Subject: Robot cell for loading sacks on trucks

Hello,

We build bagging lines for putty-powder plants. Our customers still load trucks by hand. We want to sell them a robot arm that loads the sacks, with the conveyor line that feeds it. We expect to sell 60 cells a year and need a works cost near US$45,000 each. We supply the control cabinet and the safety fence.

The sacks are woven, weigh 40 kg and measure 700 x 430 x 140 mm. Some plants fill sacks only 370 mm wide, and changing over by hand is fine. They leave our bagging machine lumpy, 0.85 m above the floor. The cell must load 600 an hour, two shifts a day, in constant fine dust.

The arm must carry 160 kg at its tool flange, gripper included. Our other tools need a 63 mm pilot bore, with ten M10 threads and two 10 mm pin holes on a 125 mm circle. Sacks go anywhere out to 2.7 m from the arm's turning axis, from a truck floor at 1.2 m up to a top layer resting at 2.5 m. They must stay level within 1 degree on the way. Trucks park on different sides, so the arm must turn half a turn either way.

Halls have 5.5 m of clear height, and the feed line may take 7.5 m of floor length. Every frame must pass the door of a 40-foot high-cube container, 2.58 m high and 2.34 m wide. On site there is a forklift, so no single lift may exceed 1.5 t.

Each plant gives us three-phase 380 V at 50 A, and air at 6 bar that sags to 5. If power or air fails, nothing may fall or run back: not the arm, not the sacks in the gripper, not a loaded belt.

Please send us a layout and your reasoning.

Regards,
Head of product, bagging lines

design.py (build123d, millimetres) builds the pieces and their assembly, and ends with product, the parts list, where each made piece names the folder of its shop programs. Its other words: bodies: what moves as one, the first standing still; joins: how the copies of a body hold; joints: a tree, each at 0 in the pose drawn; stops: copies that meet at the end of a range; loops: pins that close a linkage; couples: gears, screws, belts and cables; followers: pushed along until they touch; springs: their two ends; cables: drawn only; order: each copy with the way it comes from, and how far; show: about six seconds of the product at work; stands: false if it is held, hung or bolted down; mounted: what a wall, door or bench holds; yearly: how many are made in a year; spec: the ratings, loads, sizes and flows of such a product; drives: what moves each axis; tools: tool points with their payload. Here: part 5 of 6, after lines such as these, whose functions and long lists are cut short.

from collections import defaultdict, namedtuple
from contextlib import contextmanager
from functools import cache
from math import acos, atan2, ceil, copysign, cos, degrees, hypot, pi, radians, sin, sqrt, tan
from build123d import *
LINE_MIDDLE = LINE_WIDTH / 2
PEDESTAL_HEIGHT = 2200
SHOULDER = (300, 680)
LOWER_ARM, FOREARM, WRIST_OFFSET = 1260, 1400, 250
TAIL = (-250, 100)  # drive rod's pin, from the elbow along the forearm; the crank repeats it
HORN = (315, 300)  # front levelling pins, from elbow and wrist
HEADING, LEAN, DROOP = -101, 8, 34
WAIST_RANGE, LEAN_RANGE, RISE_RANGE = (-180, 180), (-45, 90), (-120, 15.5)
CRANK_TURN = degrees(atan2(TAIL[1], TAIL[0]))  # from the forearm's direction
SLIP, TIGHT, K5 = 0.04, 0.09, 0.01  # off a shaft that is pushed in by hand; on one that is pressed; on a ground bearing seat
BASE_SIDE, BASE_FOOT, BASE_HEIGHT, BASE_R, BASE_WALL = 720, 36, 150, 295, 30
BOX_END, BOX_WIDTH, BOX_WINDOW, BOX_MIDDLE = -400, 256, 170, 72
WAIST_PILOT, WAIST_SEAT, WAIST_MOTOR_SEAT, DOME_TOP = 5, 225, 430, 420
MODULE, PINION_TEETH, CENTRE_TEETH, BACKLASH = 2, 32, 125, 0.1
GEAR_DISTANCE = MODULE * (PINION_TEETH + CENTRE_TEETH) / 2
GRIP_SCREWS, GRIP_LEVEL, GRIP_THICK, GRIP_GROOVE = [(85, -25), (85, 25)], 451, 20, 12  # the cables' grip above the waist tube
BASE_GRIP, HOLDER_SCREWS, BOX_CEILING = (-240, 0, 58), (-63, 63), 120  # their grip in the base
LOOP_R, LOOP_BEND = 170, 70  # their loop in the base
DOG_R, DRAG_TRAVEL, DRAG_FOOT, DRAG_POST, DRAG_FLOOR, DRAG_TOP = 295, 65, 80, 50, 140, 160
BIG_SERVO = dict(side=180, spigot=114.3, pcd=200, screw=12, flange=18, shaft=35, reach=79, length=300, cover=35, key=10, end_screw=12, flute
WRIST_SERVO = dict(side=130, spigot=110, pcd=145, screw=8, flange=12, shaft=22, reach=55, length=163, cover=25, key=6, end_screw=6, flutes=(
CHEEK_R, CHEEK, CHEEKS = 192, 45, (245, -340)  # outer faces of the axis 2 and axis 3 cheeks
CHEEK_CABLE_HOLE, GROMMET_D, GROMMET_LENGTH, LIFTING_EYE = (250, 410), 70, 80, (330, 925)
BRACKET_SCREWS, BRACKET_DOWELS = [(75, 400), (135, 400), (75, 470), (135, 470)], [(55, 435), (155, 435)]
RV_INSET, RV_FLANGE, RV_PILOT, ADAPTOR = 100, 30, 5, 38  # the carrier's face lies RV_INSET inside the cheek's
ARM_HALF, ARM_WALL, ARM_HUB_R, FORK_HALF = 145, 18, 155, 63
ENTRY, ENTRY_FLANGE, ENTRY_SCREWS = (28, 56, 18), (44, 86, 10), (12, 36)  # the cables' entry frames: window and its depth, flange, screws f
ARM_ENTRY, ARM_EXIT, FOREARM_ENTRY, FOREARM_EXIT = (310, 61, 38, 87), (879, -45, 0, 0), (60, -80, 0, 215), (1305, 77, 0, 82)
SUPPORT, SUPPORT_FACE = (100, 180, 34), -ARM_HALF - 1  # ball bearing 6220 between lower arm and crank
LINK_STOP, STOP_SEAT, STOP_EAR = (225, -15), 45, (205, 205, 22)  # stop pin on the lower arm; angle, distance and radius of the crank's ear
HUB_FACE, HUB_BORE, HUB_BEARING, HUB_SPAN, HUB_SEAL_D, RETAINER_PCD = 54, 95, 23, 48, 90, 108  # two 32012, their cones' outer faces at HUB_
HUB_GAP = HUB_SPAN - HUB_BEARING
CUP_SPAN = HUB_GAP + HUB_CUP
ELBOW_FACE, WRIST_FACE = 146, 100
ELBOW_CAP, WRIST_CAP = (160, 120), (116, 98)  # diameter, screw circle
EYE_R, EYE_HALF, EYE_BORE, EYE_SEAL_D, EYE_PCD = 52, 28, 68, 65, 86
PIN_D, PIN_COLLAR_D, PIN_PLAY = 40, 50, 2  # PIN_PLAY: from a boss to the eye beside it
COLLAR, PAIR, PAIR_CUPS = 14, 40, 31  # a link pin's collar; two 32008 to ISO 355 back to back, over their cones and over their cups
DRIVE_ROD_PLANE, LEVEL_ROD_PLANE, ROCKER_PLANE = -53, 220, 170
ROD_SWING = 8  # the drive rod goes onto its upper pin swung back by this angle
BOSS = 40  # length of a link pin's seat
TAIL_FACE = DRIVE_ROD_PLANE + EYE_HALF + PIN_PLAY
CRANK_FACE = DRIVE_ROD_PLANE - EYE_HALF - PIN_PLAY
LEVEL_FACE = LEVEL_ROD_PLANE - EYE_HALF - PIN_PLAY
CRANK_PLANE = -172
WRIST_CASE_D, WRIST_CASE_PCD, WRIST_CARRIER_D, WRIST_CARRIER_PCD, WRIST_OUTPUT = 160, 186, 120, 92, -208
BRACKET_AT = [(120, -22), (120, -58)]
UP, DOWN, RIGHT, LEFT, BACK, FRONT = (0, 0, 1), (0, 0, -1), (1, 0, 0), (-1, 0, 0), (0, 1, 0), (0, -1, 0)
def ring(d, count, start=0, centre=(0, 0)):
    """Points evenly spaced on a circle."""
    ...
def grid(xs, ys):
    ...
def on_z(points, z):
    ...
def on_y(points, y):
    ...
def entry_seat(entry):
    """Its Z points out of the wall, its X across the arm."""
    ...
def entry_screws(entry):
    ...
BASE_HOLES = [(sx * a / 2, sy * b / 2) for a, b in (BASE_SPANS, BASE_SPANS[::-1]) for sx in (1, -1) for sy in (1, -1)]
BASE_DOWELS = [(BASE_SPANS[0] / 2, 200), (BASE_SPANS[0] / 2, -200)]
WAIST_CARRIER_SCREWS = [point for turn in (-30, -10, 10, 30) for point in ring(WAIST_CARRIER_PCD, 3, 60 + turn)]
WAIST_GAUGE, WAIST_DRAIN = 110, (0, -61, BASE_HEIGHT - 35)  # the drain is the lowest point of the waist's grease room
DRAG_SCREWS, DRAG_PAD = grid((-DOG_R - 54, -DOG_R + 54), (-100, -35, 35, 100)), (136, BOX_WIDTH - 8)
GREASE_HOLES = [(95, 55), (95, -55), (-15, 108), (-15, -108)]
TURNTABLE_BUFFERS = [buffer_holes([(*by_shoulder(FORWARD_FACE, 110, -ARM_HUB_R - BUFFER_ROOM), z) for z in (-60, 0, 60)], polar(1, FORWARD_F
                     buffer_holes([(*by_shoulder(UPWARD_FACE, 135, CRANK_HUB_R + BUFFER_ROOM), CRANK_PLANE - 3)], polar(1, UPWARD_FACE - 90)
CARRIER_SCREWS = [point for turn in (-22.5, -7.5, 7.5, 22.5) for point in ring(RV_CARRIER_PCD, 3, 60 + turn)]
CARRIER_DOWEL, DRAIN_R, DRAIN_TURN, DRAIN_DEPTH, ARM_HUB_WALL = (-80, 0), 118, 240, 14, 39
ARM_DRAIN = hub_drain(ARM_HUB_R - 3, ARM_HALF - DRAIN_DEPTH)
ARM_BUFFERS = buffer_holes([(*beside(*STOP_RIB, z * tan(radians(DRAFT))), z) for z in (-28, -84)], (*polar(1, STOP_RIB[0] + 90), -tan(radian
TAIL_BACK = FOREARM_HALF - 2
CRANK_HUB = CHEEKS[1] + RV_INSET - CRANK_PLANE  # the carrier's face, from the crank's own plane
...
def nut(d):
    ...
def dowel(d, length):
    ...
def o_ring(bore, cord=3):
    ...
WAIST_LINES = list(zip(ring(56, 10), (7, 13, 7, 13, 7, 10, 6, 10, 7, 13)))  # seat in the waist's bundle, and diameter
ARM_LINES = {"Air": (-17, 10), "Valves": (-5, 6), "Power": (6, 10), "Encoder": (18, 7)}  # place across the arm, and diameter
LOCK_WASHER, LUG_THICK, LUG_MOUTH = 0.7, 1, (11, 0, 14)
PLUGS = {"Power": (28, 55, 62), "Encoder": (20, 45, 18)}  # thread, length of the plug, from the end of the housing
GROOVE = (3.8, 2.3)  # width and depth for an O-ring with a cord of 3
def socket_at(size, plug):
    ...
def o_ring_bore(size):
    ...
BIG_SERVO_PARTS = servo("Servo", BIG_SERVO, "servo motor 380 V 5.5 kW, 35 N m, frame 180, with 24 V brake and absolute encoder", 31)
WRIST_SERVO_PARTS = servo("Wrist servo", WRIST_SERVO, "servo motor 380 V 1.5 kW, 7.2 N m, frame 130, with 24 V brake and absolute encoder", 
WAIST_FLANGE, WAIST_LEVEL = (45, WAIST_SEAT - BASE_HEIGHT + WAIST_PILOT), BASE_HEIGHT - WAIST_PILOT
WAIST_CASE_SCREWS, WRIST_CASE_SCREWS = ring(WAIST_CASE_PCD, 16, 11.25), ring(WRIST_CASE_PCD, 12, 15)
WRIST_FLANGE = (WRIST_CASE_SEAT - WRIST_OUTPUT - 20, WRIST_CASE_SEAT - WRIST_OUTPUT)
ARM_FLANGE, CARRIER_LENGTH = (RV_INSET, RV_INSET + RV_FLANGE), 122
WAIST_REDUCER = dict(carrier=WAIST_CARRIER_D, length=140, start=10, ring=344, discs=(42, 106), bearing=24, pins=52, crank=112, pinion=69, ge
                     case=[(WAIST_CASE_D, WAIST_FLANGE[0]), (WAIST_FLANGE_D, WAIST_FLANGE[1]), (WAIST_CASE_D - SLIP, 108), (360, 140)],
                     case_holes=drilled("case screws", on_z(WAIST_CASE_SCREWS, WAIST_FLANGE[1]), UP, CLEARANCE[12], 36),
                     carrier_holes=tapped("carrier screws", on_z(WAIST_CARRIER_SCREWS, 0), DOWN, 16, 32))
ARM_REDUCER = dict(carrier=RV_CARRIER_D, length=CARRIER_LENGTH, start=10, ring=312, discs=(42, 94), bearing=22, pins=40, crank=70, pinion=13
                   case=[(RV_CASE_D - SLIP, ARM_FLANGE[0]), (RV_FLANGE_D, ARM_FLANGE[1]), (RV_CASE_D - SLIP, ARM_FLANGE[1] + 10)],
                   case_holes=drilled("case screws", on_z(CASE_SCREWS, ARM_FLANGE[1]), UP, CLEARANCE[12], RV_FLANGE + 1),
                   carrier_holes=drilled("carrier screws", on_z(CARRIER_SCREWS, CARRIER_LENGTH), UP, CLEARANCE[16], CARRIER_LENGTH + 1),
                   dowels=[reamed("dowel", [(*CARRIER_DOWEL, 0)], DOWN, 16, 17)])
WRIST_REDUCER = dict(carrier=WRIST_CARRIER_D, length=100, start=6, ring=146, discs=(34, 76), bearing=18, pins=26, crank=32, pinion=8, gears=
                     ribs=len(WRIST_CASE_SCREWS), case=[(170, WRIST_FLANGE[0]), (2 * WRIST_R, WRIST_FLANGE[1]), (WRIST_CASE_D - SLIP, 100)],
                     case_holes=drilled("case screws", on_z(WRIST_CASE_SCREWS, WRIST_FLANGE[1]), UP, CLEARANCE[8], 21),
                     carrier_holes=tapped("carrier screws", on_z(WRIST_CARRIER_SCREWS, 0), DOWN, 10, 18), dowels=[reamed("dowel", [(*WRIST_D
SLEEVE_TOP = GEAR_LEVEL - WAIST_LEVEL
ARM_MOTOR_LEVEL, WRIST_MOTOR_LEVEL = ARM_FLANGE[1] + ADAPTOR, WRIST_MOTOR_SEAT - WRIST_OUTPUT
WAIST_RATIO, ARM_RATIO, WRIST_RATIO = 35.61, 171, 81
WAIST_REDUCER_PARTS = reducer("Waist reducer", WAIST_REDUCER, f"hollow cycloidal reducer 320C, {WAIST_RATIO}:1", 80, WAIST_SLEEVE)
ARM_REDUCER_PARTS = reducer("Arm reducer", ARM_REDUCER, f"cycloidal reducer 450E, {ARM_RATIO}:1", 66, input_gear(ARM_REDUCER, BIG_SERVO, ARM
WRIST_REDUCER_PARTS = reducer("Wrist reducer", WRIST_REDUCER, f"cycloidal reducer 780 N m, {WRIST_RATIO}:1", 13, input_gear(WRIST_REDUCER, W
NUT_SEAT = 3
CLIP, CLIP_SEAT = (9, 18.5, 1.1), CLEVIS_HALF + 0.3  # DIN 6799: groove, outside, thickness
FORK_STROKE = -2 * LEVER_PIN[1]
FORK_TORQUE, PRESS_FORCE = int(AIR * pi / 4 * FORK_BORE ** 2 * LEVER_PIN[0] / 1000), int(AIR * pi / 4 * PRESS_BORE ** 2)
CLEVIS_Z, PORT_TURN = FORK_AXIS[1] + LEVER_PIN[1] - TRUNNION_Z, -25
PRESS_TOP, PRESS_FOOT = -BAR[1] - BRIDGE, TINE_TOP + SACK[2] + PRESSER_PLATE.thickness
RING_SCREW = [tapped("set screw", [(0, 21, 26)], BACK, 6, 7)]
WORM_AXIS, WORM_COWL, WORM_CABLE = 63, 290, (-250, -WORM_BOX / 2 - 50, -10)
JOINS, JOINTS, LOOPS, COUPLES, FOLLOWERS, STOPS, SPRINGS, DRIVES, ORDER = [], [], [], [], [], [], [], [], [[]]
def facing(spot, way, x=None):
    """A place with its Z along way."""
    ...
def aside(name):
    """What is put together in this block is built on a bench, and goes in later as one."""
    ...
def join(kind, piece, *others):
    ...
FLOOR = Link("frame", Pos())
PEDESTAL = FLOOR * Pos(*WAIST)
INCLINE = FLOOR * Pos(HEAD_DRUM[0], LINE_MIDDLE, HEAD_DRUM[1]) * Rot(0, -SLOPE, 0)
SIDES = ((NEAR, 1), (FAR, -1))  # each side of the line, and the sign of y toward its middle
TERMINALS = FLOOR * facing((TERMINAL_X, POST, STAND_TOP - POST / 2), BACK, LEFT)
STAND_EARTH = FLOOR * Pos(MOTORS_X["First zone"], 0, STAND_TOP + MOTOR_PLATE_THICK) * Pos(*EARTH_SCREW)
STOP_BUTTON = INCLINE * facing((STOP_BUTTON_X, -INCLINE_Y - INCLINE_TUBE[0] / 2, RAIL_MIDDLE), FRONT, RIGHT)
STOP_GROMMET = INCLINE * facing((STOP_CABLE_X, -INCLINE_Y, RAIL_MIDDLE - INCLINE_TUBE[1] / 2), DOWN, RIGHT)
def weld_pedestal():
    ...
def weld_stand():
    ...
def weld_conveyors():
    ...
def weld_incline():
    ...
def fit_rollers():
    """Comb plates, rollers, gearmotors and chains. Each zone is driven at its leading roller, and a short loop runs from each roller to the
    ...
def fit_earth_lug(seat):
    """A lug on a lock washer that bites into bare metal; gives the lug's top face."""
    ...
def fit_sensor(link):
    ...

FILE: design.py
def fit_flattener():
    stops = []
    for side, s in SIDES:
        inward, outward = (0, s, 0), (0, -s, 0)
        with aside(f"guide {s:+}") as group:
            guide = side * facing((GUIDE_MIDDLE, s * (GUIDE_Y + 3), GUIDE_Z), outward, (s, 0, 0))
            guide.put("Bed guide")
            for x in (GANTRY_X, GUIDE_POST_X):
                side.put("Stay plate", facing((x, s * GUIDE_Y, STAY_Z), outward, (s, 0, 0)), outward, 40)
                side.put("Guide stay", facing((x, s * (GUIDE_Y - STAY_PLATE_THICK), STAY_Z), UP, outward), outward, 40)
            guide.screws(BUTTON, 8, 25, on_z(BED_GUIDE.holes[0][1], 0), DOWN)
            extension = side * facing((GUIDE_MIDDLE, s * (GUIDE_Y - 1.5) + 1.5, GUIDE_Z), FRONT, RIGHT)
            extension.put("Guide extension", come=(0, 0, s), travel=40)
            extension.screws(BUTTON, 6, 12, on_z(EXTENSION_SCREWS, 1.5 - 4.5 * s), (0, 0, -s))
            extension.nuts(6, on_z(EXTENSION_SCREWS, 1.5 + 1.5 * s), (0, 0, s))
            mouth = side * facing((GUIDE_MIDDLE, s * GUIDE_Y, GUIDE_Z + EXTENSION_SCREWS[0][1]), outward, (0, 0, s))
            mouth.put("Guide mouth", come=UP, travel=40)
            mouth.screws(BUTTON, 6, 12, on_z(GUIDE_MOUTH.holes[0][1], -3), DOWN)
            mouth.nuts(6, on_z(GUIDE_MOUTH.holes[0][1], 3), UP)
        side.step(group, [(0, s * (STAY_LENGTH - GUIDE_Y + 50), 0), (0, 0, 100), (-1500, 0, 0)])
        side.screws(HEX, 8, 16, [(x, s * (COMB + STAY_BUSH_LENGTH / 2), STAY_Z + STAY_D / 2 + 16) for x in (GANTRY_X, GUIDE_POST_X)], UP)
        jack = side * facing((STOP_X, s * (CAGE_ARM_Y + 5), 0), UP, BACK)
        jack.put(nut(10), Pos(0, 0, STOP_NUT_Z), UP, 20)
        stops += jack.step([jack.place(screw(HEX, 10, 70), Pos(0, 0, STOP_TOP - STOP_HEAD[1]))], UP, 75)
        if s > 0:
            fit_sensor(guide * Pos(*GUIDE_SENSOR, 3))
    for x in PICK_SENSORS:
        fit_sensor(FLOOR * facing((x, 0, SENSOR_Z), FRONT, RIGHT))
    arms = (FLOOR * facing((CAGE_PIVOT[0], LINE_MIDDLE, CAGE_PIVOT[1]), FRONT, RIGHT) * Rot(0, 0, -CAGE_DROOP)).on("cage arms")
    axle, inner = arms * Pos(CAGE_ARM, 0), CAGE_LENGTH / 2 - CAGE_DISC_THICK
    cage, ends = axle.on("cage"), (Pos(), Rot(180, 0, 0))
    arms.joint("cage lift", FLOOR, range=[0, 25])
    cage.joint("cage", arms)
    levers = []
    for end in ends:
        pivot = arms * end * Pos(0, 0, CAGE_AXLE.length / 2)
        levers.append(pivot.put("Roller arm", come=DOWN, travel=40))
        pivot.on("frame").put("End washer", facing((0, 0, -0.3), DOWN), DOWN, 30)
        pivot.on("frame").screws(SUNK, 12, 30, [(0, 0, -8.3)], DOWN)
    STOPS.append({"joint": "cage lift", "at": 0, "between": [levers[0], stops[0]]})
    with aside("cage") as group:
        discs = [cage.put("Cage disc", ends[1] * Pos(0, 0, inner))]
        hubs = [cage.put("Cage hub", ends[1] * Pos(0, 0, inner), UP, 50, weld=discs)]
        bars = [cage.member("Cage bar", (x, y, -inner), UP, UP, discs[0]) for x, y in ring(CAGE_D - CAGE_BAR_D - 6, CAGE_BARS)]
        with aside("cage end") as lid:
            discs.append(cage.put("Cage disc", Pos(0, 0, inner)))
            hubs.append(cage.put("Cage hub", Pos(0, 0, inner), DOWN, 50, weld=discs[1:]))
        cage.step(lid, UP, 60)
        join("weld", discs[1], *bars)
        axle.put("Cage axle", facing((0, 0, -CAGE_AXLE.length / 2), BACK, UP), UP, CAGE_AXLE.length)
        for end, hub in zip(ends[::-1], hubs):
            rings = [link.place(f"Cage bearing {part}", end * Pos(0, 0, CAGE_LENGTH / 2 - 15)) for link, part in ((cage, "outer"), (axle, "inner"))]
            (cage * end).step(rings, UP, 120)
            join("press", rings[0], hub)
            (axle * end).put("Axle spacer", facing((0, 0, CAGE_LENGTH / 2), BACK, UP), UP, 100)
    cage.step(group, BACK, 260)
    for end in ends:
        (axle * end).screws(HEX, 10, 30, [(0, 0, CAGE_AXLE.length / 2 + 10)], UP)
    along = (Vector(SPRING_HEAD) - Vector(SPRING_FOOT)).normalized()
    for side, s in SIDES:
        coil = side * facing((SPRING_FOOT[0], s * SPRING_Y, SPRING_FOOT[1]), (along.X, 0, along.Y)) * Pos(0, 0, -SPRING_HOOK)
        SPRINGS.append({"copy": coil.put("Cage spring", come=UP, travel=400), "from": [side.body, coil.point()], "to": [arms.body, coil.point(0, 0, CAGE_SPRING["fitted_length"])]})
        for link, (x, z) in ((side, SPRING_FOOT), (side.on(arms.body), SPRING_HEAD)):
            link.put(nut(8), facing((x, s * (CAGE_ARM_Y + 10), z), (0, s, 0)), RIGHT, 25)
            link.screws(HEX, 8, 35, [(x, s * (CAGE_ARM_Y + 35), z)], (0, s, 0))


def fit_incline():
    drums, wall = [], INCLINE_SECTION["wall"]
    INCLINE.put(nut(10), facing((TORQUE_SCREW[0], wall - INCLINE_Y - INCLINE_TUBE[0] / 2, TORQUE_SCREW[1]), BACK), RIGHT, 230)
    for x, way in ((0, RIGHT), (-DRUM_CENTRES, LEFT)):
        INCLINE.step([INCLINE.place("Nut bar", Pos(x - NUT_BAR.length / 2, s * INCLINE_Y, -PILLOW_HEIGHT - wall - 6)) for s in (1, -1)], way, 200)
    for name, x, shaft_name, end in (("head drum", 0, "Head shaft", HEAD_END), ("tail drum", -DRUM_CENTRES, "Tail shaft", TAIL_END)):
        seat = INCLINE * facing((x, 0, 0), FRONT, RIGHT)
        drum = seat.on(name)
        drum.joint(name, FLOOR, axis=DOWN)
        with aside(name) as group:
            shaft = drum.put(shaft_name, facing((0, 0, end), BACK, DOWN))
            discs = [drum.put("Drum disc", Pos(0, 0, s * (DRUM_LENGTH / 2 - 4) - 4), (0, 0, s), 260, weld=[shaft]) for s in (1, -1)]
            tube = drum.put("Drum tube", facing((0, 0, -DRUM_LENGTH / 2), BACK, UP), DOWN, DRUM_LENGTH + 120, weld=discs)
            drums.append(drum.put("Drum lagging", come=DOWN, travel=DRUM_LENGTH + 120, glue=[tube]))
            for s in (1, -1):
                at = facing((0, 0, s * INCLINE_Y), (0, 0, -s), (-s, 0, 0))
                drum.step([seat.place("Drum pillow block", at), drum.place("Drum bearing ring", at)], (0, 0, s), 200)
                (drum * at).screws(GRUB, 6, 6, [(0, DRUM_SHAFT / 2 + 6, RING_SCREW[0].spots[0][2])], BACK)
        seat.step(group, BACK, 150)
        bolts, foot = grid(PILLOW_BOLTS, (INCLINE_Y, -INCLINE_Y)), PILLOW_FOOT - PILLOW_HEIGHT
        seat.step([seat.place("Heavy washer", facing(spot, BACK)) for spot in on_y(bolts, foot)], BACK, 10)
        seat.screws(HEX, 12, 40, on_y(bolts, foot + HEAVY_WASHER[2]), BACK)
    for k, x in enumerate(RETURN_X, 1):
        seat = INCLINE * facing((x, 0, RETURN_Z), FRONT, RIGHT)
        roller = seat.on(f"return roller {k}")
        roller.joint(roller.body, FLOOR)
        seat.step([roller.place("Return roller"), seat.place("Return spindle")], FRONT, 120)
        for way in (UP, DOWN):
            seat.screws(HEX, 8, 65, [(0, 0, way[2] * (INCLINE_Y + INCLINE_TUBE[0] / 2))], way)
    belt, = INCLINE.step([INCLINE.place("Incline belt", facing((0, 0, 0), FRONT, RIGHT))], in_place="wound")  # laid on open and spliced
    for s in (1, -1):
        jack = INCLINE * facing((-DRUM_CENTRES, s * INCLINE_Y, JACK_HEIGHT - PILLOW_HEIGHT), RIGHT)
        jack.put(nut(8), Pos(0, 0, JACK_LUG_X + 10), UP, 20)
        jack.screws(HEX, 8, 80, [(0, 0, PILLOW_BOLTS[1] + 16 + 80)], UP)
    tail = INCLINE * Pos(-DRUM_CENTRES, 0, 0)
    tail.put("Tail cover", Pos(0, 0, STUD_TOP), UP, 80)
    for way in (FRONT, BACK):
        tail.screws(CAP, 5, 8, on_y(COVER_SCREWS, way[1] * RETURN_HALF), way)
    COUPLES.append({"follows": "tail drum", "drive": "head drum", "between": drums[::-1], "belt": belt})
    head, box = INCLINE.on("head drum"), INCLINE * Pos(0, -WORM_FACE, 0)
    head.put("Drum key", facing((0, HEAD_SHAFT.milling[0].spots[0][0] - HEAD_END, DRUM_SHAFT / 2), UP, BACK), UP, 20)
    unit = [box.place("Worm gearmotor"), box.on("head drum").place("Worm hollow shaft", facing((0, 0, 0), FRONT, RIGHT))]
    box.step([*unit, box.place("Worm brake", facing((0, -WORM_BOX / 2, WORM_AXIS), LEFT))], FRONT, 150)
    box.screws(HEX, 10, 25, [(TORQUE_SCREW[0], -2, TORQUE_SCREW[1])], FRONT)
    head.put("End washer", facing((0, -HEAD_END - 0.5, 0), FRONT), FRONT, 30)
    head.screws(SUNK, 12, 30, [(0, -HEAD_END - 8.5, 0)], FRONT)
    # The worm of 15:1 doesn't lock itself. Without current the brake holds 120 N m at the drum; five sacks, a full belt, pull back with 50 if nothing rubs.
    DRIVES.append({"joint": "head drum", "by": unit, "rated": 90, "peak": 180, "speed": 560, "brake": True})
    for x in PANELS_X:
        for s in (1, -1):
            guide = INCLINE * facing((x, -s * STUD_Y, STUD_TOP), UP, (s, 0, 0))
            guide.put("Incline guide", come=UP, travel=80)
            guide.screws(HEX, 8, 20, guide.washers(8, on_z(grid(STUDS_X, [0]), 3), UP), UP)
    STOP_BUTTON.put("Stop button", come=UP, travel=30)
    STOP_BUTTON.screws(CAP, 4, 8, on_z(grid(STOP_BUTTON_SCREWS, [0]), 4), UP)
    STOP_GROMMET.put("Rail grommet", come=UP, travel=20, press=["Incline rail-1"])


# ---------------------------------------------------------------- the arm, standing at the pick point
BASE = PEDESTAL * Pos(0, 0, PEDESTAL_HEIGHT)
DECK = (BASE * Rot(0, 0, HEADING)).on("turntable")
TURNTABLE = DECK * Rot(90, 0, 0)
UPRIGHT, SLOPING = Rot(0, 0, 90 - LEAN), Rot(0, 0, -DROOP)
LOWER = (TURNTABLE * Pos(*SHOULDER) * UPRIGHT).on("lower arm")
ELBOW = LOWER * Pos(LOWER_ARM, 0) * UPRIGHT.inverse()
FORE = (ELBOW * SLOPING).on("forearm")
WRIST = (FORE * Pos(FOREARM, 0) * SLOPING.inverse()).on("wrist")
ROCKER = (ELBOW * Pos(0, 0, ROCKER_PLANE)).on("rocker")
CRANK_ARM = (TURNTABLE * Pos(*SHOULDER, CRANK_PLANE) * SLOPING * Rot(0, 0, CRANK_TURN)).on("crank")
DRIVE_ROD = (TURNTABLE * Pos(*SHOULDER, DRIVE_ROD_PLANE) * SLOPING * Pos(*TAIL) * SLOPING.inverse() * UPRIGHT).on("drive rod")
REAR_ROD = (TURNTABLE * Pos(*LUG_PIN, LEVEL_ROD_PLANE) * UPRIGHT).on("rear rod")
FRONT_ROD = (ELBOW * Pos(*HORN, LEVEL_ROD_PLANE) * SLOPING).on("front rod")
TOOL_AXIS = WRIST * Pos(WRIST_OFFSET, WRIST_OUTPUT) * Rot(-90, 0, 0)
TOOL = (TOOL_AXIS * Rot(0, 0, -HEADING)).on("tool")
GRIPPER = TOOL * Pos(0, 0, -FLANGE - SPACER_LENGTH - ADAPTER - BEAM[1])
PANEL = BASE * facing((BOX_END, 0, BOX_MIDDLE), LEFT, FRONT)
HOLDER = BASE * facing(BASE_GRIP, RIGHT, BACK)
BASE_EARTH = PANEL * facing((*EARTH_STUD, 0), DOWN)
FLIP = Rot(180, 0, 0)
MOTORS = {}


def fit_reducer(size, parts, case, carrier, *more):
    """A reducer with its two O-rings."""
    copies = [[link.place(name, at) for name, at in own] for link, own in zip((case, carrier), parts)]
    case.step([*copies[0], *copies[1], *more])
    face_ring, spigot_ring, level = size["seals"]
    carrier.put(o_ring(face_ring), Pos(0, 0, GROOVE[1] / 2), DOWN, 10)
    case.put(o_ring(spigot_ring), Pos(0, 0, level + GROOVE[0] / 2), UP, 60)
    return copies


def fit_servo(axis, link, size, parts, dress, spin=0):
    """A servo with what dress() puts on its shaft, its O-ring, screws and plugs; gives its stator and rotor, and the gear."""
    rotor = (link * Rot(0, 0, spin)).on(f"{axis} rotor")
    rotor.joint(rotor.body, link)
    with aside(f"{axis} motor") as group:
        fixed, turning = [link.place(name, at) for name, at in parts], rotor.place(parts[0][0].replace("housing", "rotor"))
        link.step([*fixed, turning])
        link.put(o_ring(o_ring_bore(size)), Pos(0, 0, GROOVE[1] / 2), DOWN, size["reach"] + 10)
        gear = dress(rotor)
    link.step(group, UP, 200)
    link.screws(CAP, size["screw"], {12: 35, 8: 25}[size["screw"]], on_z(ring(size["pcd"], 4, 45), size["flange"]), UP, size["length"])
    for name in PLUGS:
        link.put(f"{name} plug", facing(socket_at(size, name), FRONT), FRONT, 25)
    MOTORS[axis] = link, size
    return [fixed[2], turning], gear


def fit_input_gear(name, size, motor, level, length):
    def dress(rotor):
        gear = rotor.put(f"{name} input gear", Pos(0, 0, -level), DOWN, motor["reach"] + 10)
        rotor.screws(CAP, motor["end_screw"], length, [(0, 0, size["gears"][0] - level)], DOWN)
        return gear
    return dress


def fit_pinion(rotor):
    end = -SHAFT_SHOULDER - PINION_LENGTH
    pinion = rotor.put("Pinion", Pos(0, 0, end), DOWN, 90)
    rotor.put("End washer", facing((0, 0, end), DOWN), DOWN, 20)
    rotor.screws(SUNK, 12, 30, [(0, 0, end - 8)], DOWN)
    return pinion


def fit_buffers(link, holes):
    link.step([link.place("Shoulder buffer", facing(spot, holes.way, Vector(holes.way).cross(Vector(UP)))) for spot in holes.spots], holes.way, 30)


def fit_stop_pin(seat, host):
    """Gives its sleeve."""
    return seat.put("Stop sleeve", come=UP, travel=50, press=[seat.put("Stop pin", come=UP, travel=60, press=[host])])


def fit_waist_stop(base, dog):
    """The greased slider reaches the end of its channel 2 degrees past either end of the waist's range."""
    slider = (BASE * Pos(-DOG_R, 0)).on("waist stop")
    post = slider.put("Stop slider", come=UP, travel=40)
    BASE.put("Stop cover", Pos(0, 0, DRAG_TOP), UP, 80)
    BASE.screws(SUNK, 10, 30, on_z(DRAG_SCREWS, DRAG_TOP + STOP_COVER.thickness), UP)
    slider.joint(slider.body, FLOOR, "slide", axis=BACK, range=[-DRAG_TRAVEL, DRAG_TRAVEL])
    STOPS.extend({"joint": slider.body, "at": at, "between": [post, base]} for at in (-DRAG_TRAVEL, DRAG_TRAVEL))
    FOLLOWERS.append({"joint": slider.body, "between": [post, dog], "pushed": True})


def build_waist():
    dog = fit_stop_pin(DECK * facing((DOG_R, 0, WAIST_SEAT), DOWN), TURNTABLE.put("Turntable"))
    case, carrier = DECK * Pos(0, 0, WAIST_LEVEL), BASE * Pos(0, 0, WAIST_LEVEL)
    sleeve = (case * Rot(0, 0, 180)).on("waist sleeve")
    with aside("waist reducer") as group:
        hollow = sleeve.place("Waist reducer input gear")
        copies = fit_reducer(WAIST_REDUCER, WAIST_REDUCER_PARTS, case, carrier, hollow)
        gear = sleeve.put("Centre gear", Pos(0, 0, SLEEVE_TOP), UP, 40)
        sleeve.screws(CAP, 6, 35, on_z(GEAR_SCREWS, SLEEVE_TOP + GEAR_WIDTH), UP)
        rings = case.step([link.place(f"Gear bearing {part}", Pos(0, 0, SLEEVE_TOP + GEAR_SHOULDER)) for link, part in ((case, "outer"), (sleeve, "inner"))], UP, 30)
        join("press", rings[1], gear)
    case.step(group, DOWN, 200)
    case.screws(CAP, 12, 55, on_z(WAIST_CASE_SCREWS, WAIST_FLANGE[0]), DOWN)
    with aside("base") as group:
        base = BASE.put("Base")
        tube = BASE.put("Cable tube", come=UP, travel=60, press=[base])
        BASE.put("Tube grommet", facing((0, 0, CABLE_TUBE.start), DOWN), DOWN, 30, press=[tube])
        with aside("base grip") as grip:
            HOLDER.put("Cable grip", come=UP, travel=30, press=[HOLDER.put("Grip holder", Pos(0, 0, -GRIP_GROOVE / 2))])
        BASE.step(grip, DOWN, 150)
        BASE.screws(CAP, 6, 30, on_z(grid(BASE_GRIP[:1], HOLDER_SCREWS), BOX_CEILING - HOLDER_EAR), DOWN)
        BASE.screws(GRUB, 8, 12, [WAIST_DRAIN], DOWN)
        fit_waist_stop(base, dog)
    BASE.step(group, DOWN, 320)
    BASE.screws(CAP, 16, 55, on_z(WAIST_CARRIER_SCREWS, BASE_HEIGHT - 35), DOWN)
    DECK.put("Tube seal", facing((0, 0, DOME_TOP), DOWN), UP, 30, press=["Turntable-1"])
    DECK.on("frame").put("Tube grommet", Pos(0, 0, CABLE_TUBE.outside[-1][1]), UP, 20, press=[tube])
    for z, way in zip(CHEEKS, (UP, DOWN)):
        TURNTABLE.put("Cheek grommet", facing((*CHEEK_CABLE_HOLE, z), way), way, GROMMET_LENGTH, press=["Turntable-1"])
    TURNTABLE.screws(GRUB, 8, 12, on_y(GREASE_HOLES, DOME_TOP + 1), BACK)
    DECK.step([DECK.place("Grip spacer", facing((x, y, DOME_TOP), RIGHT, UP)) for x, y in GRIP_SCREWS], UP, 30)
    plate = DECK.put("Grip plate", Pos(0, 0, DOME_TOP + GRIP_SPACER.length), UP, 30)
    DECK.screws(CAP, 6, 50, on_z(GRIP_SCREWS, GRIP_LEVEL + GRIP_PLATE.thickness / 2), UP)
    DECK.put("Cable grip", Pos(0, 0, GRIP_LEVEL), UP, 30, press=[plate])
    for holes in TURNTABLE_BUFFERS:
        fit_buffers(TURNTABLE, holes)
    DECK.joint("waist", FLOOR, range=[end - HEADING for end in WAIST_RANGE])
    sleeve.joint("waist sleeve", DECK)
    by, pinion = fit_servo("waist", DECK * Pos(-GEAR_DISTANCE, 0, WAIST_MOTOR_SEAT) * Rot(0, 0, 180), BIG_SERVO, BIG_SERVO_PARTS, fit_pinion, 180 / PINION_TEETH)
    COUPLES.append({"follows": "waist sleeve", "drive": "waist", "ratio": -WAIST_RATIO, "between": [hollow, copies[1][0]], "unit": True})
    COUPLES.append({"follows": "waist rotor", "drive": "waist sleeve", "ratio": -CENTRE_TEETH / PINION_TEETH, "between": [pinion, gear]})
    DRIVES.append({"joint": "waist", "by": by, "rated": 3100, "peak": 7800, "speed": 129, "brake": True})


def build_panel():
    with aside("connector plate") as group:
        plate = PANEL.put("Connector plate")
        for standoff in PANEL.step([PANEL.place("Standoff", facing((x, y, 3), DOWN)) for x, y in STANDOFFS], UP, 20):
            join("press", standoff, plate)
        PANEL.put("Battery board", facing((*BOARD_AT, -5), DOWN, RIGHT), DOWN, 20)
        PANEL.screws(CAP, 3, 6, on_z(STANDOFFS, -5 - BOARD[2]), DOWN)
        for name, socket in PLATE_SOCKETS.items():
            PANEL.put(name, Pos(*socket[0], 3), UP, 40)
            PANEL.screws(CAP, 3, 6, on_z(socket_screws(*socket), 6), UP)
        PANEL.screws(HEX, 6, 12, [(*EARTH_STUD, 3)], UP)
        fit_earth_lug(BASE_EARTH).nuts(6, [(0, 0, 0)], UP)
        PANEL.put("Air bulkhead", Pos(*AIR_PORT, 3), UP, 30)
        PANEL.put("Bulkhead nut", facing((*AIR_PORT, 0), DOWN), DOWN, 30)
    PANEL.step(group, UP, 60)
    PANEL.screws(CAP, 6, 12, on_z(CONNECTOR_PLATE.holes[0][1], 3), UP)


def fit_entries(link, *entries):
    for entry in entries:
        holes = entry_screws(entry)
        link.put("Cable entry", entry_seat(entry).location, holes.way, 30)
        link.screws(CAP, 5, 20, [Vector(spot) + Vector(holes.way) * ENTRY_FLANGE[2] for spot in holes.spots], holes.way)

def fit_link(link, piece, carrier, drain):
    """A link that a reducer carries, with the pin that clocks it and its drain plug."""
    copy = link.put(piece)
    carrier.diamond_pins(16, 32, 16, [(*CARRIER_DOWEL, 0)], UP, copy)
    link.screws(GRUB, 8, 12, [Vector(drain.spots[0]) - Vector(drain.way) * 1.5], drain.way)
    return copy


def pair_links(arm_carrier, crank_carrier):
    """Lower arm and crank bear on each other, so the drive rod's force closes between them and tilts their reducers with 8 kN m at the most."""
    arm, seat = fit_link(LOWER, "Lower arm", arm_carrier, ARM_DRAIN), Pos(0, 0, SUPPORT_FACE)
    rings = LOWER.step([LOWER.place("Support bearing outer", seat), LOWER.on(CRANK_ARM.body).place("Support bearing inner", seat)], DOWN, 50)
    join("press", rings[0], arm)
    fit_stop_pin(LOWER * facing((*LINK_STOP, SUPPORT_FACE), DOWN), arm)  # the crank's flank meets it at 50 degrees between the arms, its ear at 159
    fit_buffers(LOWER, ARM_BUFFERS)
    fit_entries(LOWER, ARM_ENTRY, ARM_EXIT)
    with aside("crank") as group:
        fit_link(CRANK_ARM, "Crank", crank_carrier, CRANK_DRAIN)
        fit_buffers(CRANK_ARM, CRANK_BUFFER)
        CRANK_ARM.put("Crank journal", come=UP, travel=70)
        CRANK_ARM.screws(CAP, 12, 35, on_z(JOURNAL_SCREWS, JOURNAL_FLANGE), UP)
    CRANK_ARM.step(group, DOWN, 80)


def build_shoulder_axis(axis, case, carrier, sense, length, links=None):
    """Reducer, adaptor and servo; sense: whether the joint turns with the reducer's own Z; links() puts lower arm and crank between the cheeks."""
    with aside(f"{axis} reducer") as group:
        copies = fit_reducer(ARM_REDUCER, ARM_REDUCER_PARTS, case, carrier)
    case.step(group, UP, 160)
    if links:
        with aside("lower arm and crank") as group:
            links()
        LOWER.step(group, [(0, 0, -20), (480, 0, 0)])
    carrier.screws(CAP, 16, length, on_z(CARRIER_SCREWS, CARRIER_LENGTH), UP)  # twelve hold 14 kN m by friction
    adaptor = case * Pos(0, 0, ARM_FLANGE[1]) * Rot(0, -90, 0)
    adaptor.put("Motor adaptor", come=RIGHT, travel=40)
    adaptor.put("Grease nipple", facing(MOTOR_ADAPTOR.features[0].spots[0], RIGHT), RIGHT, 20)
    case.screws(CAP, 12, 90, case.washers(12, on_z(CASE_SCREWS, ARM_MOTOR_LEVEL), UP), UP)
    by, gear = fit_servo(axis, case * Pos(0, 0, ARM_MOTOR_LEVEL), BIG_SERVO, BIG_SERVO_PARTS, fit_input_gear("Arm reducer", ARM_REDUCER, BIG_SERVO, ARM_MOTOR_LEVEL, 100))
    COUPLES.append({"follows": f"{axis} rotor", "drive": axis, "ratio": sense * ARM_RATIO, "between": [gear, copies[1][3]], "unit": True})
    DRIVES.append({"joint": axis, "by": by, "rated": 4400, "peak": 11000, "speed": 105, "brake": True})


def press_eye(boss, eye, eye_piece):
    """Seal and bearing pair of an eye; both links have z = 0 on the boss and Z toward the eye. Gives the cones."""
    eye.put("Eye seal", Pos(0, 0, PIN_PLAY + 3), UP, 70, press=[eye_piece])
    cup, cone = eye.step([link.place(f"Eye bearing {part}", Pos(0, 0, COLLAR)) for link, part in ((eye, "cup"), (boss, "cone"))], UP, 60)
    join("press", cup, eye_piece)
    return cone


def close_eye(boss, eye, pin, cone):
    """The washer holds the cones on their pin, the cap the cups in their eye."""
    join("press", cone, pin)
    boss.put("End washer", Pos(0, 0, COLLAR + PAIR), UP, 20)
    boss.screws(SUNK, 12, 30, [(0, 0, COLLAR + PAIR + 8)], UP)
    cap = eye * Pos(0, 0, PIN_PLAY + 2 * EYE_HALF)
    cap.put("Eye cap", come=UP, travel=20)
    cap.screws(SUNK, 6, 20, EYE_CAP_SCREWS, UP)


def fit_eye(boss, eye, pin, eye_piece):
    close_eye(boss, eye, pin, press_eye(boss, eye, eye_piece))


def rod_end(rod_link, x, way, body):
    """The boss on body, and the rod's eye beside it."""
    eye = rod_link * facing((x, 0, -way[2] * (EYE_HALF + PIN_PLAY)), way, RIGHT)
    return eye.on(body), eye


def fit_pin(boss, boss_length, length, pressed_into=None):
    pin = boss.put("Drive pin", come=UP, travel=150, press=[pressed_into]) if pressed_into else boss.put("Link pin", come=UP, travel=110)
    boss.put("Pin cap", facing((0, 0, -boss_length), DOWN), DOWN, 30)
    boss.screws(SUNK, 12, length, [(0, 0, -boss_length - 8)], DOWN)
    return pin


def fit_link_pin(rod_link, piece, x, way, body, *pin):
    boss, eye = rod_end(rod_link, x, way, body)
    fit_eye(boss, eye, fit_pin(boss, *pin), piece)


def fit_drive_rod(boss, eye, pin):
    """The forearm's tail hides the back of the upper eye, so its seal and bearings are pressed in on a bench.

    Swung clear of the crank, the rod is drawn onto the tail's pin by its cones, with a stud in the pin's thread, and then swung in."""
    with aside("drive rod") as group:
        piece = DRIVE_ROD.put("Drive rod")
        cone = press_eye(boss, eye, piece)
    eye.step(group, [(0, 0, 60), (0, -200, 0)], turn={"at": eye.point(), "axis": eye.way(UP), "angle": ROD_SWING})
    close_eye(boss, eye, pin, cone)
    fit_link_pin(DRIVE_ROD, piece, 0, UP, CRANK_ARM.body, CRANK_FACE - CRANK_PLANE - CRANK_BACK, 40, "Crank-1")
    DRIVE_ROD.joint(DRIVE_ROD.body, CRANK_ARM)
    (DRIVE_ROD * Pos(LOWER_ARM, 0)).loop(FORE)


def fit_hub(hub, fork):
    """Bearings, spacers and seals in one of the forearm's hubs."""
    hub.put("Hub seal", facing((0, 0, -HUB_SPAN - 2), DOWN), DOWN, 30, press=["Forearm-1"])
    for way in (DOWN, UP):
        if way is UP:
            hub.put("Cup spacer", come=UP, travel=100)
            fork.put("Bearing spacer", come=UP, travel=100)
        at = facing((0, 0, way[2] * HUB_GAP), way)
        cup, _ = hub.step([hub.place("Hub bearing cup", at), fork.place("Hub bearing cone", at)], UP, 120)
        join("press", cup, "Forearm-1")
    hub.put("Bearing shim", Pos(0, 0, CUP_SPAN), UP, 30)
    retainer = hub.put("Retainer", come=UP, travel=30)
    hub.screws(SUNK, 5, 16, RETAINER_SCREWS, UP)
    hub.put("Hub seal", Pos(0, 0, HUB_FACE - 1.5), UP, 20, press=[retainer])


def fit_fork_shaft(fork, name, face, cap, host):
    """Shaft and sleeve are each pressed into a cheek; the cones slide on by hand."""
    shaft = fork.put(f"{name} shaft", come=DOWN, travel=2 * face + 70, press=[host])
    fork.put(f"{name} cover", facing((0, 0, -face), DOWN, RIGHT), DOWN, 20)
    fork.screws(SUNK, 6, 20, on_z(ring(cap[1], 4, 45), -face - 10), DOWN)
    fork.put(f"{name} sleeve", come=UP, travel=180, press=[host])
    return shaft


def build_wrist():
    WRIST.put("Wrist body")
    for spot, way in zip(WRIST_GREASE, (DOWN, RIGHT)):
        WRIST.screws(GRUB, 8, 12, [Vector(spot) - Vector(way) * 1.5], way)
    with aside("wrist reducer") as group:
        copies = fit_reducer(WRIST_REDUCER, WRIST_REDUCER_PARTS, TOOL_AXIS, TOOL)
    TOOL_AXIS.step(group, DOWN, 60)
    TOOL_AXIS.screws(CAP, 8, 35, on_z(WRIST_CASE_SCREWS, WRIST_FLANGE[0]), DOWN)
    by, gear = fit_servo("tool", TOOL_AXIS * Pos(0, 0, WRIST_MOTOR_LEVEL) * Rot(0, 0, 180), WRIST_SERVO, WRIST_SERVO_PARTS,
                         fit_input_gear("Wrist reducer", WRIST_REDUCER, WRIST_SERVO, WRIST_MOTOR_LEVEL, 35))
    TOOL.joint("tool", WRIST, range=[-360, 360])
    COUPLES.append({"follows": "tool rotor", "drive": "tool", "ratio": WRIST_RATIO, "between": [gear, copies[1][3]], "unit": True})
    DRIVES.append({"joint": "tool", "by": by, "rated": 490, "peak": 1400, "speed": 220, "brake": True})
    face = TOOL * Pos(0, 0, -FLANGE)
    with aside("tool flange") as group:
        flange = face.put("Tool flange")
        TOOL.diamond_pins(8, 16, 8, [(*WRIST_DOWEL, 0)], UP, flange)
    face.step(group, DOWN, 20)
    face.screws(SUNK, 10, 30, on_z(WRIST_CARRIER_SCREWS, 0), DOWN)
    face.diamond_pins(10, 20, 8, on_z(TOOL_DOWELS, 0), DOWN, flange)
    spacer = face.put("Tool spacer", Pos(0, 0, -SPACER_LENGTH), DOWN, 30)
    face.screws(CAP, 10, 25, on_z(TOOL_SCREWS, -14), DOWN)
    face.diamond_pins(12, 24, 12, on_z(SPACER_DOWELS, -SPACER_LENGTH), DOWN, spacer)
    WRIST.put("Hose bracket", Pos(0, 0, -WRIST_FACE - 4), DOWN, 20)
    WRIST.screws(CAP, 6, 12, on_z(BRACKET_AT, -WRIST_FACE - 4), DOWN)
    WRIST.step([WRIST.place("Hose clamp", facing(spot, DOWN)) for spot in on_z(HOSE_CLAMPS, -WRIST_FACE - 4)], DOWN, 20)
    WRIST.screws(CAP, 4, 20, on_z(HOSE_CLAMPS, -WRIST_FACE - 20), DOWN)


def build_arm():
    build_waist()
    build_panel()
    hub = TURNTABLE * Pos(*SHOULDER)
    carriers = LOWER * Pos(0, 0, ARM_HALF), CRANK_ARM * Pos(0, 0, CRANK_HUB) * FLIP
    build_shoulder_axis("shoulder", hub * Pos(0, 0, ARM_HALF), carriers[0], -1, 160, lambda: pair_links(*carriers))
    build_shoulder_axis("forearm", hub * Pos(0, 0, CHEEKS[1] + RV_INSET) * Rot(0, 180, 0), carriers[1], -1, 150)
    # Axes 2 and 3 reach these ends together only: the controller keeps 55 to 155 degrees between lower arm and forearm, with the stop pin
    # 4 to 5 degrees beyond each, and the arm out of the line and its stand. Each range is given by itself
    # Each axis meets its buffers 1 to 1.5 degrees past either end, before any link meets another.
    LOWER.joint("shoulder", TURNTABLE, axis=DOWN, range=[end - LEAN for end in LEAN_RANGE])
    CRANK_ARM.joint("forearm", TURNTABLE, range=[end + DROOP for end in RISE_RANGE])
    near, far = on_z(BRACKET_DOWELS, LUG_PLANE - BOSS / 2)
    TURNTABLE.dowels(16, 40, [near], UP, "Turntable-1")
    TURNTABLE.diamond_pins(16, 40, 20, [far], UP, "Turntable-1", centre=near)
    TURNTABLE.put("Lug bracket", Pos(0, 0, LUG_PLANE), UP, 40)
    TURNTABLE.screws(CAP, 16, 65, on_z(BRACKET_SCREWS, LUG_PLANE + BOSS / 2), UP)
    tail, upper_eye = rod_end(DRIVE_ROD, LOWER_ARM, DOWN, FORE.body)
    with aside("forearm") as group:
        tail_pin = fit_pin(tail, TAIL_BACK - TAIL_FACE, 30, FORE.put("Forearm"))
        fit_hub(FORE, ELBOW)
        fit_hub(FORE * Pos(FOREARM, 0), WRIST)
        fit_entries(FORE, FOREARM_ENTRY, FOREARM_EXIT)
    LOWER.step(group, RIGHT, 250)
    shaft = fit_fork_shaft(LOWER * Pos(LOWER_ARM, 0), "Elbow", ELBOW_FACE, ELBOW_CAP, "Lower arm-1")
    rocker = ROCKER.put("Rocker", come=UP, travel=90)
    fit_eye(ELBOW * Pos(0, 0, ROCKER_COLLAR), ROCKER * Pos(0, 0, ROCKER_COLLAR - ROCKER_PLANE), shaft, rocker)
    with aside("wrist") as group:
        build_wrist()
    WRIST.step(group, RIGHT, 250)
    fit_fork_shaft(WRIST, "Wrist", WRIST_FACE, WRIST_CAP, "Wrist body-1")
    cap = WRIST * Pos(0, 0, WRIST_SLEEVE.outside[-1][1])
    cap.put("Pin cap", come=UP, travel=20)
    cap.screws(SUNK, 12, 30, [(0, 0, 8)], UP)
    for link, parent, name in ((FORE, LOWER, "elbow"), (ROCKER, LOWER, "rocker"), (WRIST, FORE, "wrist")):
        link.joint(name, parent)
    fit_drive_rod(tail, upper_eye, tail_pin)
    for link, length, come, ends in (
        (REAR_ROD, LOWER_ARM, BACK, [(TURNTABLE, DOWN, BOSS, 30), (ROCKER, UP, BOSS, 30)]),
        (FRONT_ROD, FOREARM, UP, [(ROCKER, UP, BOSS, 30), (WRIST, UP, LEVEL_FACE - HORN_BACK, 70)]),
    ):
        piece = link.put(link.body.capitalize(), come=come, travel=200)
        for x, (other, way, *pin) in zip((0, length), ends):
            fit_link_pin(link, piece, x, way, other.body, *pin)
        link.joint(link.body, ends[0][0])
        (link * Pos(length, 0)).loop(ends[1][0])


# ---------------------------------------------------------------- the gripper, with its forks closed under two sacks
FORKS, PRESSES, CYLINDERS = [], [], []
PLATE_FRAME = facing((0, PLATE_Y + PLATE[2], 0), FRONT, RIGHT)  # from a side plate's outer face inward


def build_fork(name, side):
    """One side of a head: plate, comb, lever and cylinder; its outside lies toward +Y."""
    outer = PLATE_Y + PLATE[2]
    fork = (side * Pos(0, *FORK_AXIS)).on(name)
    side.put("Side plate", PLATE_FRAME, BACK, 30)
    side.screws(CAP, 8, 25, on_y(SLIDER_SCREWS, outer), BACK)
    with aside(name) as group:
        shaft = fork.put("Fork shaft", facing((-FORK_LENGTH / 2, 0, 0), BACK, RIGHT))
        lever = fork * facing((LEVER_X - LEVER_THICK / 2, 0, 0), RIGHT, BACK)
        lever.put("Lever bush", Pos(*LEVER_PIN), UP, 20, press=[lever.put("Fork lever", come=UP, travel=FORK_LENGTH / 2, weld=[shaft])])
        for x in BLOCKS_X:
            bearing = side * Pos(x, *FORK_AXIS)
            with aside(f"{name} block {x:+}") as bushed:
                housing = bearing.put("Fork block", Pos(-BLOCK[0] / 2, 0, BLOCK_DROP))
                bearing.put("Fork bush", facing((0, 0, 0), RIGHT), RIGHT, 50, press=[housing])
            bearing.step(bushed, RIGHT if x > 0 else LEFT, FORK_LENGTH / 2)
        for x in TINES:
            fork.put("Tine", facing((x, FORK_FLAT + TINE[1], 0), FRONT, LEFT), BACK, 40)
        fork.screws(CAP, 6, 20, [(x, FORK_FLAT + TINE[1], 0) for x in TINES], BACK)
    side.step(group, BACK, 200)
    side.screws(CAP, 6, 45, on_y(BLOCK_SCREWS, outer + BLOCK[1]), BACK)
    barrel = (side * Pos(LEVER_X, outer + TRUNNION_Y, TRUNNION_Z)).on(f"{name} cylinder")
    piston = barrel.on(f"{name} piston")
    unit = barrel.step([barrel.place("Fork cylinder"), piston.place("Fork piston")], BACK, 60)
    clevis = piston * facing((0, 0, CLEVIS_Z), RIGHT, UP)
    clevis.put("Clevis pin", come=DOWN, travel=40)
    clevis.put("Clevis clip", Pos(0, 0, CLIP_SEAT), LEFT, 25)
    for s in (1, -1):
        angle = side * facing((LEVER_X + s * TRUNNION_HALF, outer, TRUNNION_Z + s * ANGLE_LENGTH / 2), (s, 0, 0), (0, 0, -s))
        with aside(f"{name} angle {s:+}") as bushed:
            angle.put("Trunnion bush", Pos(ANGLE_LENGTH / 2, TRUNNION_Y), DOWN, 20, press=[angle.put("Trunnion angle")])
        angle.step(bushed, UP, 30)
    side.screws(CAP, 6, 16, on_y(ANGLE_SCREWS, outer + ANGLE_WALL), BACK)
    fork.joint(name, side, axis=RIGHT, range=[0, FORK_SWING])
    barrel.joint(barrel.body, side, axis=RIGHT)
    piston.joint(piston.body, barrel, "slide", range=[0, FORK_STROKE])
    (piston * Pos(0, 0, CLEVIS_Z)).loop(fork, RIGHT)
    # 1,870 N on an arm of 87 keep the piston on its end stop: 161 N m, or 135 at 0.5 MPa. Half a sack and half the presser's force, 206 from the shaft,
    # ask 90 N m at rest, 126 in a lift at 0.4 g with a waist swing, and 131 in a stop at 1 g.
    DRIVES.append({"joint": name, "by": unit, "rated": FORK_TORQUE, "peak": FORK_TORQUE, "speed": 110})
    FORKS.append(name)
    CYLINDERS.append(barrel)


def build_head(name, s):
    """One head; s points to the end of the beam that it hangs on."""
    head, level = GRIPPER * Pos(s * HEAD_X, 0), -BAR[1] / 2
    sides = [(head * Rot(0, 0, turn)).on(f"{name} {word} side") for word, turn in (("far", 0), ("near", 180))]
    spindle = (head * facing((s * (BAR_X + SCREW_OFFSET), 0, level), FRONT, RIGHT)).on(f"{name} width")
    sliders, nuts, pins = [], [], []
    for x in (-s * BAR_X, s * BAR_X):
        bar = head.put("Cross bar", facing((x, -PLATE_Y, level), RIGHT, BACK), DOWN, 80)
        head.screws(CAP, 8, 70, on_z(grid([x], (-BEAM_Y, BEAM_Y)), -BAR[1]), DOWN)
        if x * s > 0:
            pins = head.step([head.place(dowel(8, 32), facing((x - 16, y, level), RIGHT)) for y in (STOP_Y, -STOP_Y)], RIGHT, 40)
            join("press", bar, *pins)
            lead_screw = spindle.put("Lead screw", come=(s, 0, 0), travel=40)
        for side, t in zip(sides, (1, -1)):
            carriage, y = head.on(side.body), t * (PLATE_Y - SLIDER_THICK / 2)
            window = facing((x, y, level), BACK, DOWN)
            if x * s < 0:
                with aside(f"{side.body} slider") as group:
                    carriage.put("Plain slider liner", window, BACK, 50, glue=[carriage.put("Plain slider", facing((x, y, SLIDER_TOP), BACK, DOWN))])
                carriage.step(group, (0, t, 0), 60)
                continue
            with aside(f"{side.body} nut") as group:
                sliders.append(carriage.put("Nut slider", facing((x + s * SCREW_OFFSET / 2, y, SLIDER_TOP), (0, -s, 0), DOWN)))
                carriage.put("Nut slider liner", window, BACK, 50, glue=sliders[-1:])
                nuts.append(carriage.put("Lead nut", facing((x + s * SCREW_OFFSET, y, level), BACK, (s, 0, 0)), (0, -s, 0), 50))
                carriage.screws(GRUB, 6, 12, [(x + s * (SCREW_OFFSET + NUT_D / 2 - NUT_SEAT + 12), y, level)], (s, 0, 0))
            carriage.step(group, (0, t, 0), 190)
    for side, t, slider_piece, lead_nut, pin in zip(sides, (1, -1), sliders, nuts, pins):
        bracket = head * facing((s * BAR_X, t * PLATE_Y, level), (0, t, 0), (s, 0, 0))
        end_stop = bracket.put("Screw bracket", come=UP, travel=150)
        bracket.screws(CAP, 8, 25, on_z([(0, 15), (0, -15)], 10), UP)
        side.joint(side.body, head, "slide", axis=FRONT, range=[0, WIDTH_TRAVEL])
        COUPLES.append({"follows": side.body, "drive": spindle.body, "ratio": LEAD / 360, "between": [lead_nut, lead_screw], "unit": True})
        STOPS.extend({"joint": side.body, "at": at, "between": [slider_piece, other]} for at, other in ((0, end_stop), (WIDTH_TRAVEL, pin)))
    lock = head.put("Lock screw", facing((s * (BAR_X + SCREW_OFFSET + (12 - SLIP) / 2 + 20), PLATE_Y + 5, level), (s, 0, 0)), (s, 0, 0), 25)
    spindle.joint(spindle.body, head, range=[0, 360 * WIDTH_TRAVEL / LEAD], holds_by=[lock, lead_screw])
    spindle.put("Handwheel", Pos(0, 0, -HANDWHEEL_Y), UP, 40)
    spindle.screws(GRUB, 5, 8, [(13, 0, -HANDWHEEL_Y - 8)], RIGHT)
    presser = head.on(f"{name} presser")
    with aside(presser.body) as group:
        unit = head.step([head.place("Press cylinder"), presser.place("Press piston")])
        head.put("Cylinder bridge", Pos(0, 0, PRESS_TOP), UP, 20)
        head.screws(CAP, 6, 20, on_z(PRESSER_SCREWS, -BAR[1]), UP)
    head.step(group, DOWN, 60)
    head.screws(CAP, 8, 20, on_z(BRIDGE_SCREWS, PRESS_TOP), DOWN)
    presser.put("Presser plate", Pos(0, 0, TINE_TOP + SACK[2]) * Rot(0, 0, 90), DOWN, 40)
    presser.screws(SUNK, 5, 16, on_z(PRESSER_SCREWS, TINE_TOP + SACK[2]), DOWN)
    presser.joint(presser.body, head, "slide", range=[-PRESS_SPARE, PRESS_LIFT])
    DRIVES.append({"joint": presser.body, "by": unit, "rated": PRESS_FORCE, "peak": PRESS_FORCE, "speed": 300})
    PRESSES.append(presser.body)
    for side in sides:
        build_fork(side.body.replace("side", "fork"), side)


def build_gripper():
    top, bars = BEAM[1], [s * HEAD_X + x for s in (1, -1) for x in (-BAR_X, BAR_X)]
    for y in (-BEAM_Y, BEAM_Y):
        with aside(f"beam {y:+}") as group:
            profile = GRIPPER.put("Beam profile", Pos(0, y, top / 2) * Rot(0, 0, 180 * (y < 0)) * Pos(-BEAM_LENGTH / 2, 0))
            for x, z, way in sorted([(x, 0, UP) for x in bars] + [(x, top, DOWN) for x in (VALVE_X, *{x for x, _ in ADAPTER_SCREWS})]):
                GRIPPER.put("T-nut", facing((x, y, z), way, RIGHT), RIGHT, BEAM_LENGTH / 2 - x + 20)
            for s in (1, -1):
                GRIPPER.put("Beam cap", facing((s * BEAM_LENGTH / 2, y, top / 2), (s, 0, 0), BACK), (s, 0, 0), 25, press=[profile])
        if y < 0:
            GRIPPER.put("Adapter plate", Pos(0, 0, top))
        GRIPPER.step(group, DOWN, 30)
    GRIPPER.screws(CAP, 8, 25, on_z(ADAPTER_SCREWS, top + ADAPTER), UP)
    GRIPPER.step([GRIPPER.place("Beam tie", facing((x, -BEAM_TIE.length / 2, top / 2), UP, BACK)) for x in BEAM_TIES_X], UP, 80)
    for way in (FRONT, BACK):
        GRIPPER.screws(CAP, 8, 45, on_y(grid(BEAM_TIES_X, [top / 2 + z for z in BEAM_SLOTS]), way[1] * (BEAM_Y + BEAM[0] / 2 - SLOT_DEPTH)), way)
    GRIPPER.put("Valve block", Pos(VALVE_X, 0, top), UP, 30)
    GRIPPER.screws(CAP, 8, 20, on_z(grid([VALVE_X], (-BEAM_Y, BEAM_Y)), top + 10), UP)
    build_head("right", 1)
    build_head("left", -1)


def feed_sacks():
    for k, s in enumerate((1, -1)):
        sack = (GRIPPER * Pos(s * HEAD_X, 0, TINE_TOP)).on(f"sack {k + 1}")
        sack.put("Sack", come=[(-s * HEAD_X - BEAM_LENGTH / 2 - SACK[0] / 2 - 50, 0, 0), (0, 0, 500)])
        sack.joint(sack.body, GRIPPER, "slide", axis=DOWN, range=[0, SACK_DROP], loose=True, after={"forearm": 22, **dict.fromkeys(FORKS, FORK_SWING)})


def build_cell():
    """Screws of the arm and the gripper are set with thread locker, which also seals those that reach into grease."""
    top_plate, near_rail = weld_pedestal(), weld_stand()
    weld_conveyors()
    weld_incline()
    fit_rollers()
    fit_incline()
    fit_flattener()
    for x in TIES_ON_RAIL:
        FLOOR.put("Cable tie", facing((x, 0, STAND_TOP - POST + 20), LEFT, FRONT), FRONT, 30, glue=[near_rail])
    TERMINALS.put("Terminal box", come=UP, travel=100)
    TERMINALS.screws(CAP, 4, 8, on_z(grid(TERMINAL_SCREWS, [0]), 4), UP)
    fit_earth_lug(STAND_EARTH).screws(HEX, 6, 10, [(0, 0, 0)], UP)
    BASE.dowels(20, 40, on_z(BASE_DOWELS, 0), UP, top_plate)
    with aside("robot") as robot:
        build_arm()
        with aside("gripper") as gripper:
            build_gripper()
        GRIPPER.step(gripper, DOWN, 200)
        GRIPPER.screws(CAP, 10, 40, GRIPPER.washers(10, on_z(ring(SPACER_PCD, 6), BEAM[1]), DOWN), DOWN)
    BASE.step(robot, UP, 300)
    for x, y in BASE_HOLES:
        BASE.put(screw(CAP, 20, 55), Pos(x, y, BASE_FOOT - 1), [(0, 0, 62), (2 * x, 2 * y, 0)])
    feed_sacks()


build_cell()


# ================================================================ cables and air tubes
CABLES, BLACK, RED, EARTH = [], "black rubber", "#f0384a plastic", "#9bb82e plastic"

def via(link, spot, way):
    return [link.body, link.point(*spot), link.way(Vector(way).normalized())]


def cable(d, finish, *through):
    CABLES.append({"d": d, "finish": finish, "through": list(through)})


def at_lug(seat, way):
    return via(seat * Pos(0, 0, LOCK_WASHER), LUG_MOUTH, way)


@cache
def base_loop():
    """Frames along the bundle, Z ahead: out of the base's grip, round the waist's axis on the pedestal's plate, inward, and up to the tube."""
    outward, inward = degrees(acos(LOOP_BEND / (LOOP_R + LOOP_BEND))), degrees(acos(-LOOP_BEND / (LOOP_R - LOOP_BEND)))
    rise, frames = sqrt(LOOP_R * (LOOP_R - 2 * LOOP_BEND)), [HOLDER * Pos(0, 0, s * GRIP_THICK / 2) for s in (-1, 1)]
    for side, r, angle in ((180, LOOP_BEND, outward), (0, LOOP_R, 270 + outward - inward), (0, LOOP_BEND, inward), (90, rise, 90)):
        centre, steps = Rot(0, 0, side) * Pos(r, 0), ceil(angle / 50)
        for _ in range(steps):
            frames.append(frames[-1] * centre * Rot(0, angle / steps, 0) * centre.inverse())
    return frames


def through_waist(start, place):
    """From the back of a socket to the grip on the turntable; place is its seat in the bundle.

    1.3 m lie loose between the two grips, untwisted in the middle of the waist's range: 140 degrees a metre at its ends, for lines that bear 180."""
    (x, y), _ = WAIST_LINES[place]
    span = GRIP_LEVEL - CABLE_TUBE.start
    twist, halfway = radians(HEADING) / span, BASE * Pos(0, 0, GRIP_LEVEL - span / 2) * Rot(0, 0, HEADING / 2)
    return [via(PANEL, start, DOWN), *[via(frame, (x, y, 0), UP) for frame in base_loop()], via(halfway, (x, y, 0), (-y * twist, x * twist, 1)),
            *[via(DECK, (x, y, GRIP_LEVEL + s * GRIP_THICK / 2), UP) for s in (-1, 1)]]


def into_plug(axis, name):
    link, size = MOTORS[axis]
    return via(link, Vector(socket_at(size, name)) + Vector(FRONT) * PLUGS[name][1], BACK)


def through_entry(link, entry, z, way):
    """Square through an entry frame, out of its link (UP) or into it (DOWN)."""
    return [via(link * entry_seat(entry).location, (z, 0, level), way) for level in (-ENTRY[2], ENTRY_FLANGE[2])[::way[2]]]


def up_the_arm(line):
    """An entry frame grips the line at each end of both arms, so it lies still inside them and bends only in the open.

    A bow of 1,000 behind the shoulder, beside the drive rod and the stop rib, serves axis 2.
    One of 420 in the elbow's fork spans 280 to 390 from stop to stop, and keeps a radius of 65.
    Bows of 420 to 560 beside the wrist serve axis 3 up to its upper stop."""
    z = ARM_LINES[line][0]
    shoulder = [via(TURNTABLE, (-50, 705, z + 50), (-0.4, 1, 0.1)), via(TURNTABLE, (-145, 940, z + 60), (0.1, 1, 0)), via(LOWER, (350, 320, z + 55), FRONT)]
    elbow = [via(LOWER, (990, 25, z), (0.55, 1, 0)), via(LOWER, (1085, 112, z), RIGHT), via(LOWER, (1152, 48, z), (0.22, -1, 0))]
    return [*shoulder, *through_entry(LOWER, ARM_ENTRY, z, DOWN), via(LOWER, (400, ARM_EXIT[1], z + ARM_ENTRY[2]), RIGHT), *through_entry(LOWER, ARM_EXIT, z, UP), *elbow,
            *through_entry(FORE, FOREARM_ENTRY, z, DOWN), via(FORE, (128, 15, z), (0.45, 1, 0)), via(FORE, (400, 118, z), RIGHT), via(FORE, (900, 92, z), (1, -0.12, 0)),
            via(FORE, (FOREARM_EXIT[0] - 60, 8, z), (1, -0.1, 0)), *through_entry(FORE, FOREARM_EXIT, z, UP), via(FORE, (FOREARM_EXIT[0] + 25 - z / 2, 175 + z, -85), (0.3, 0, -1))]
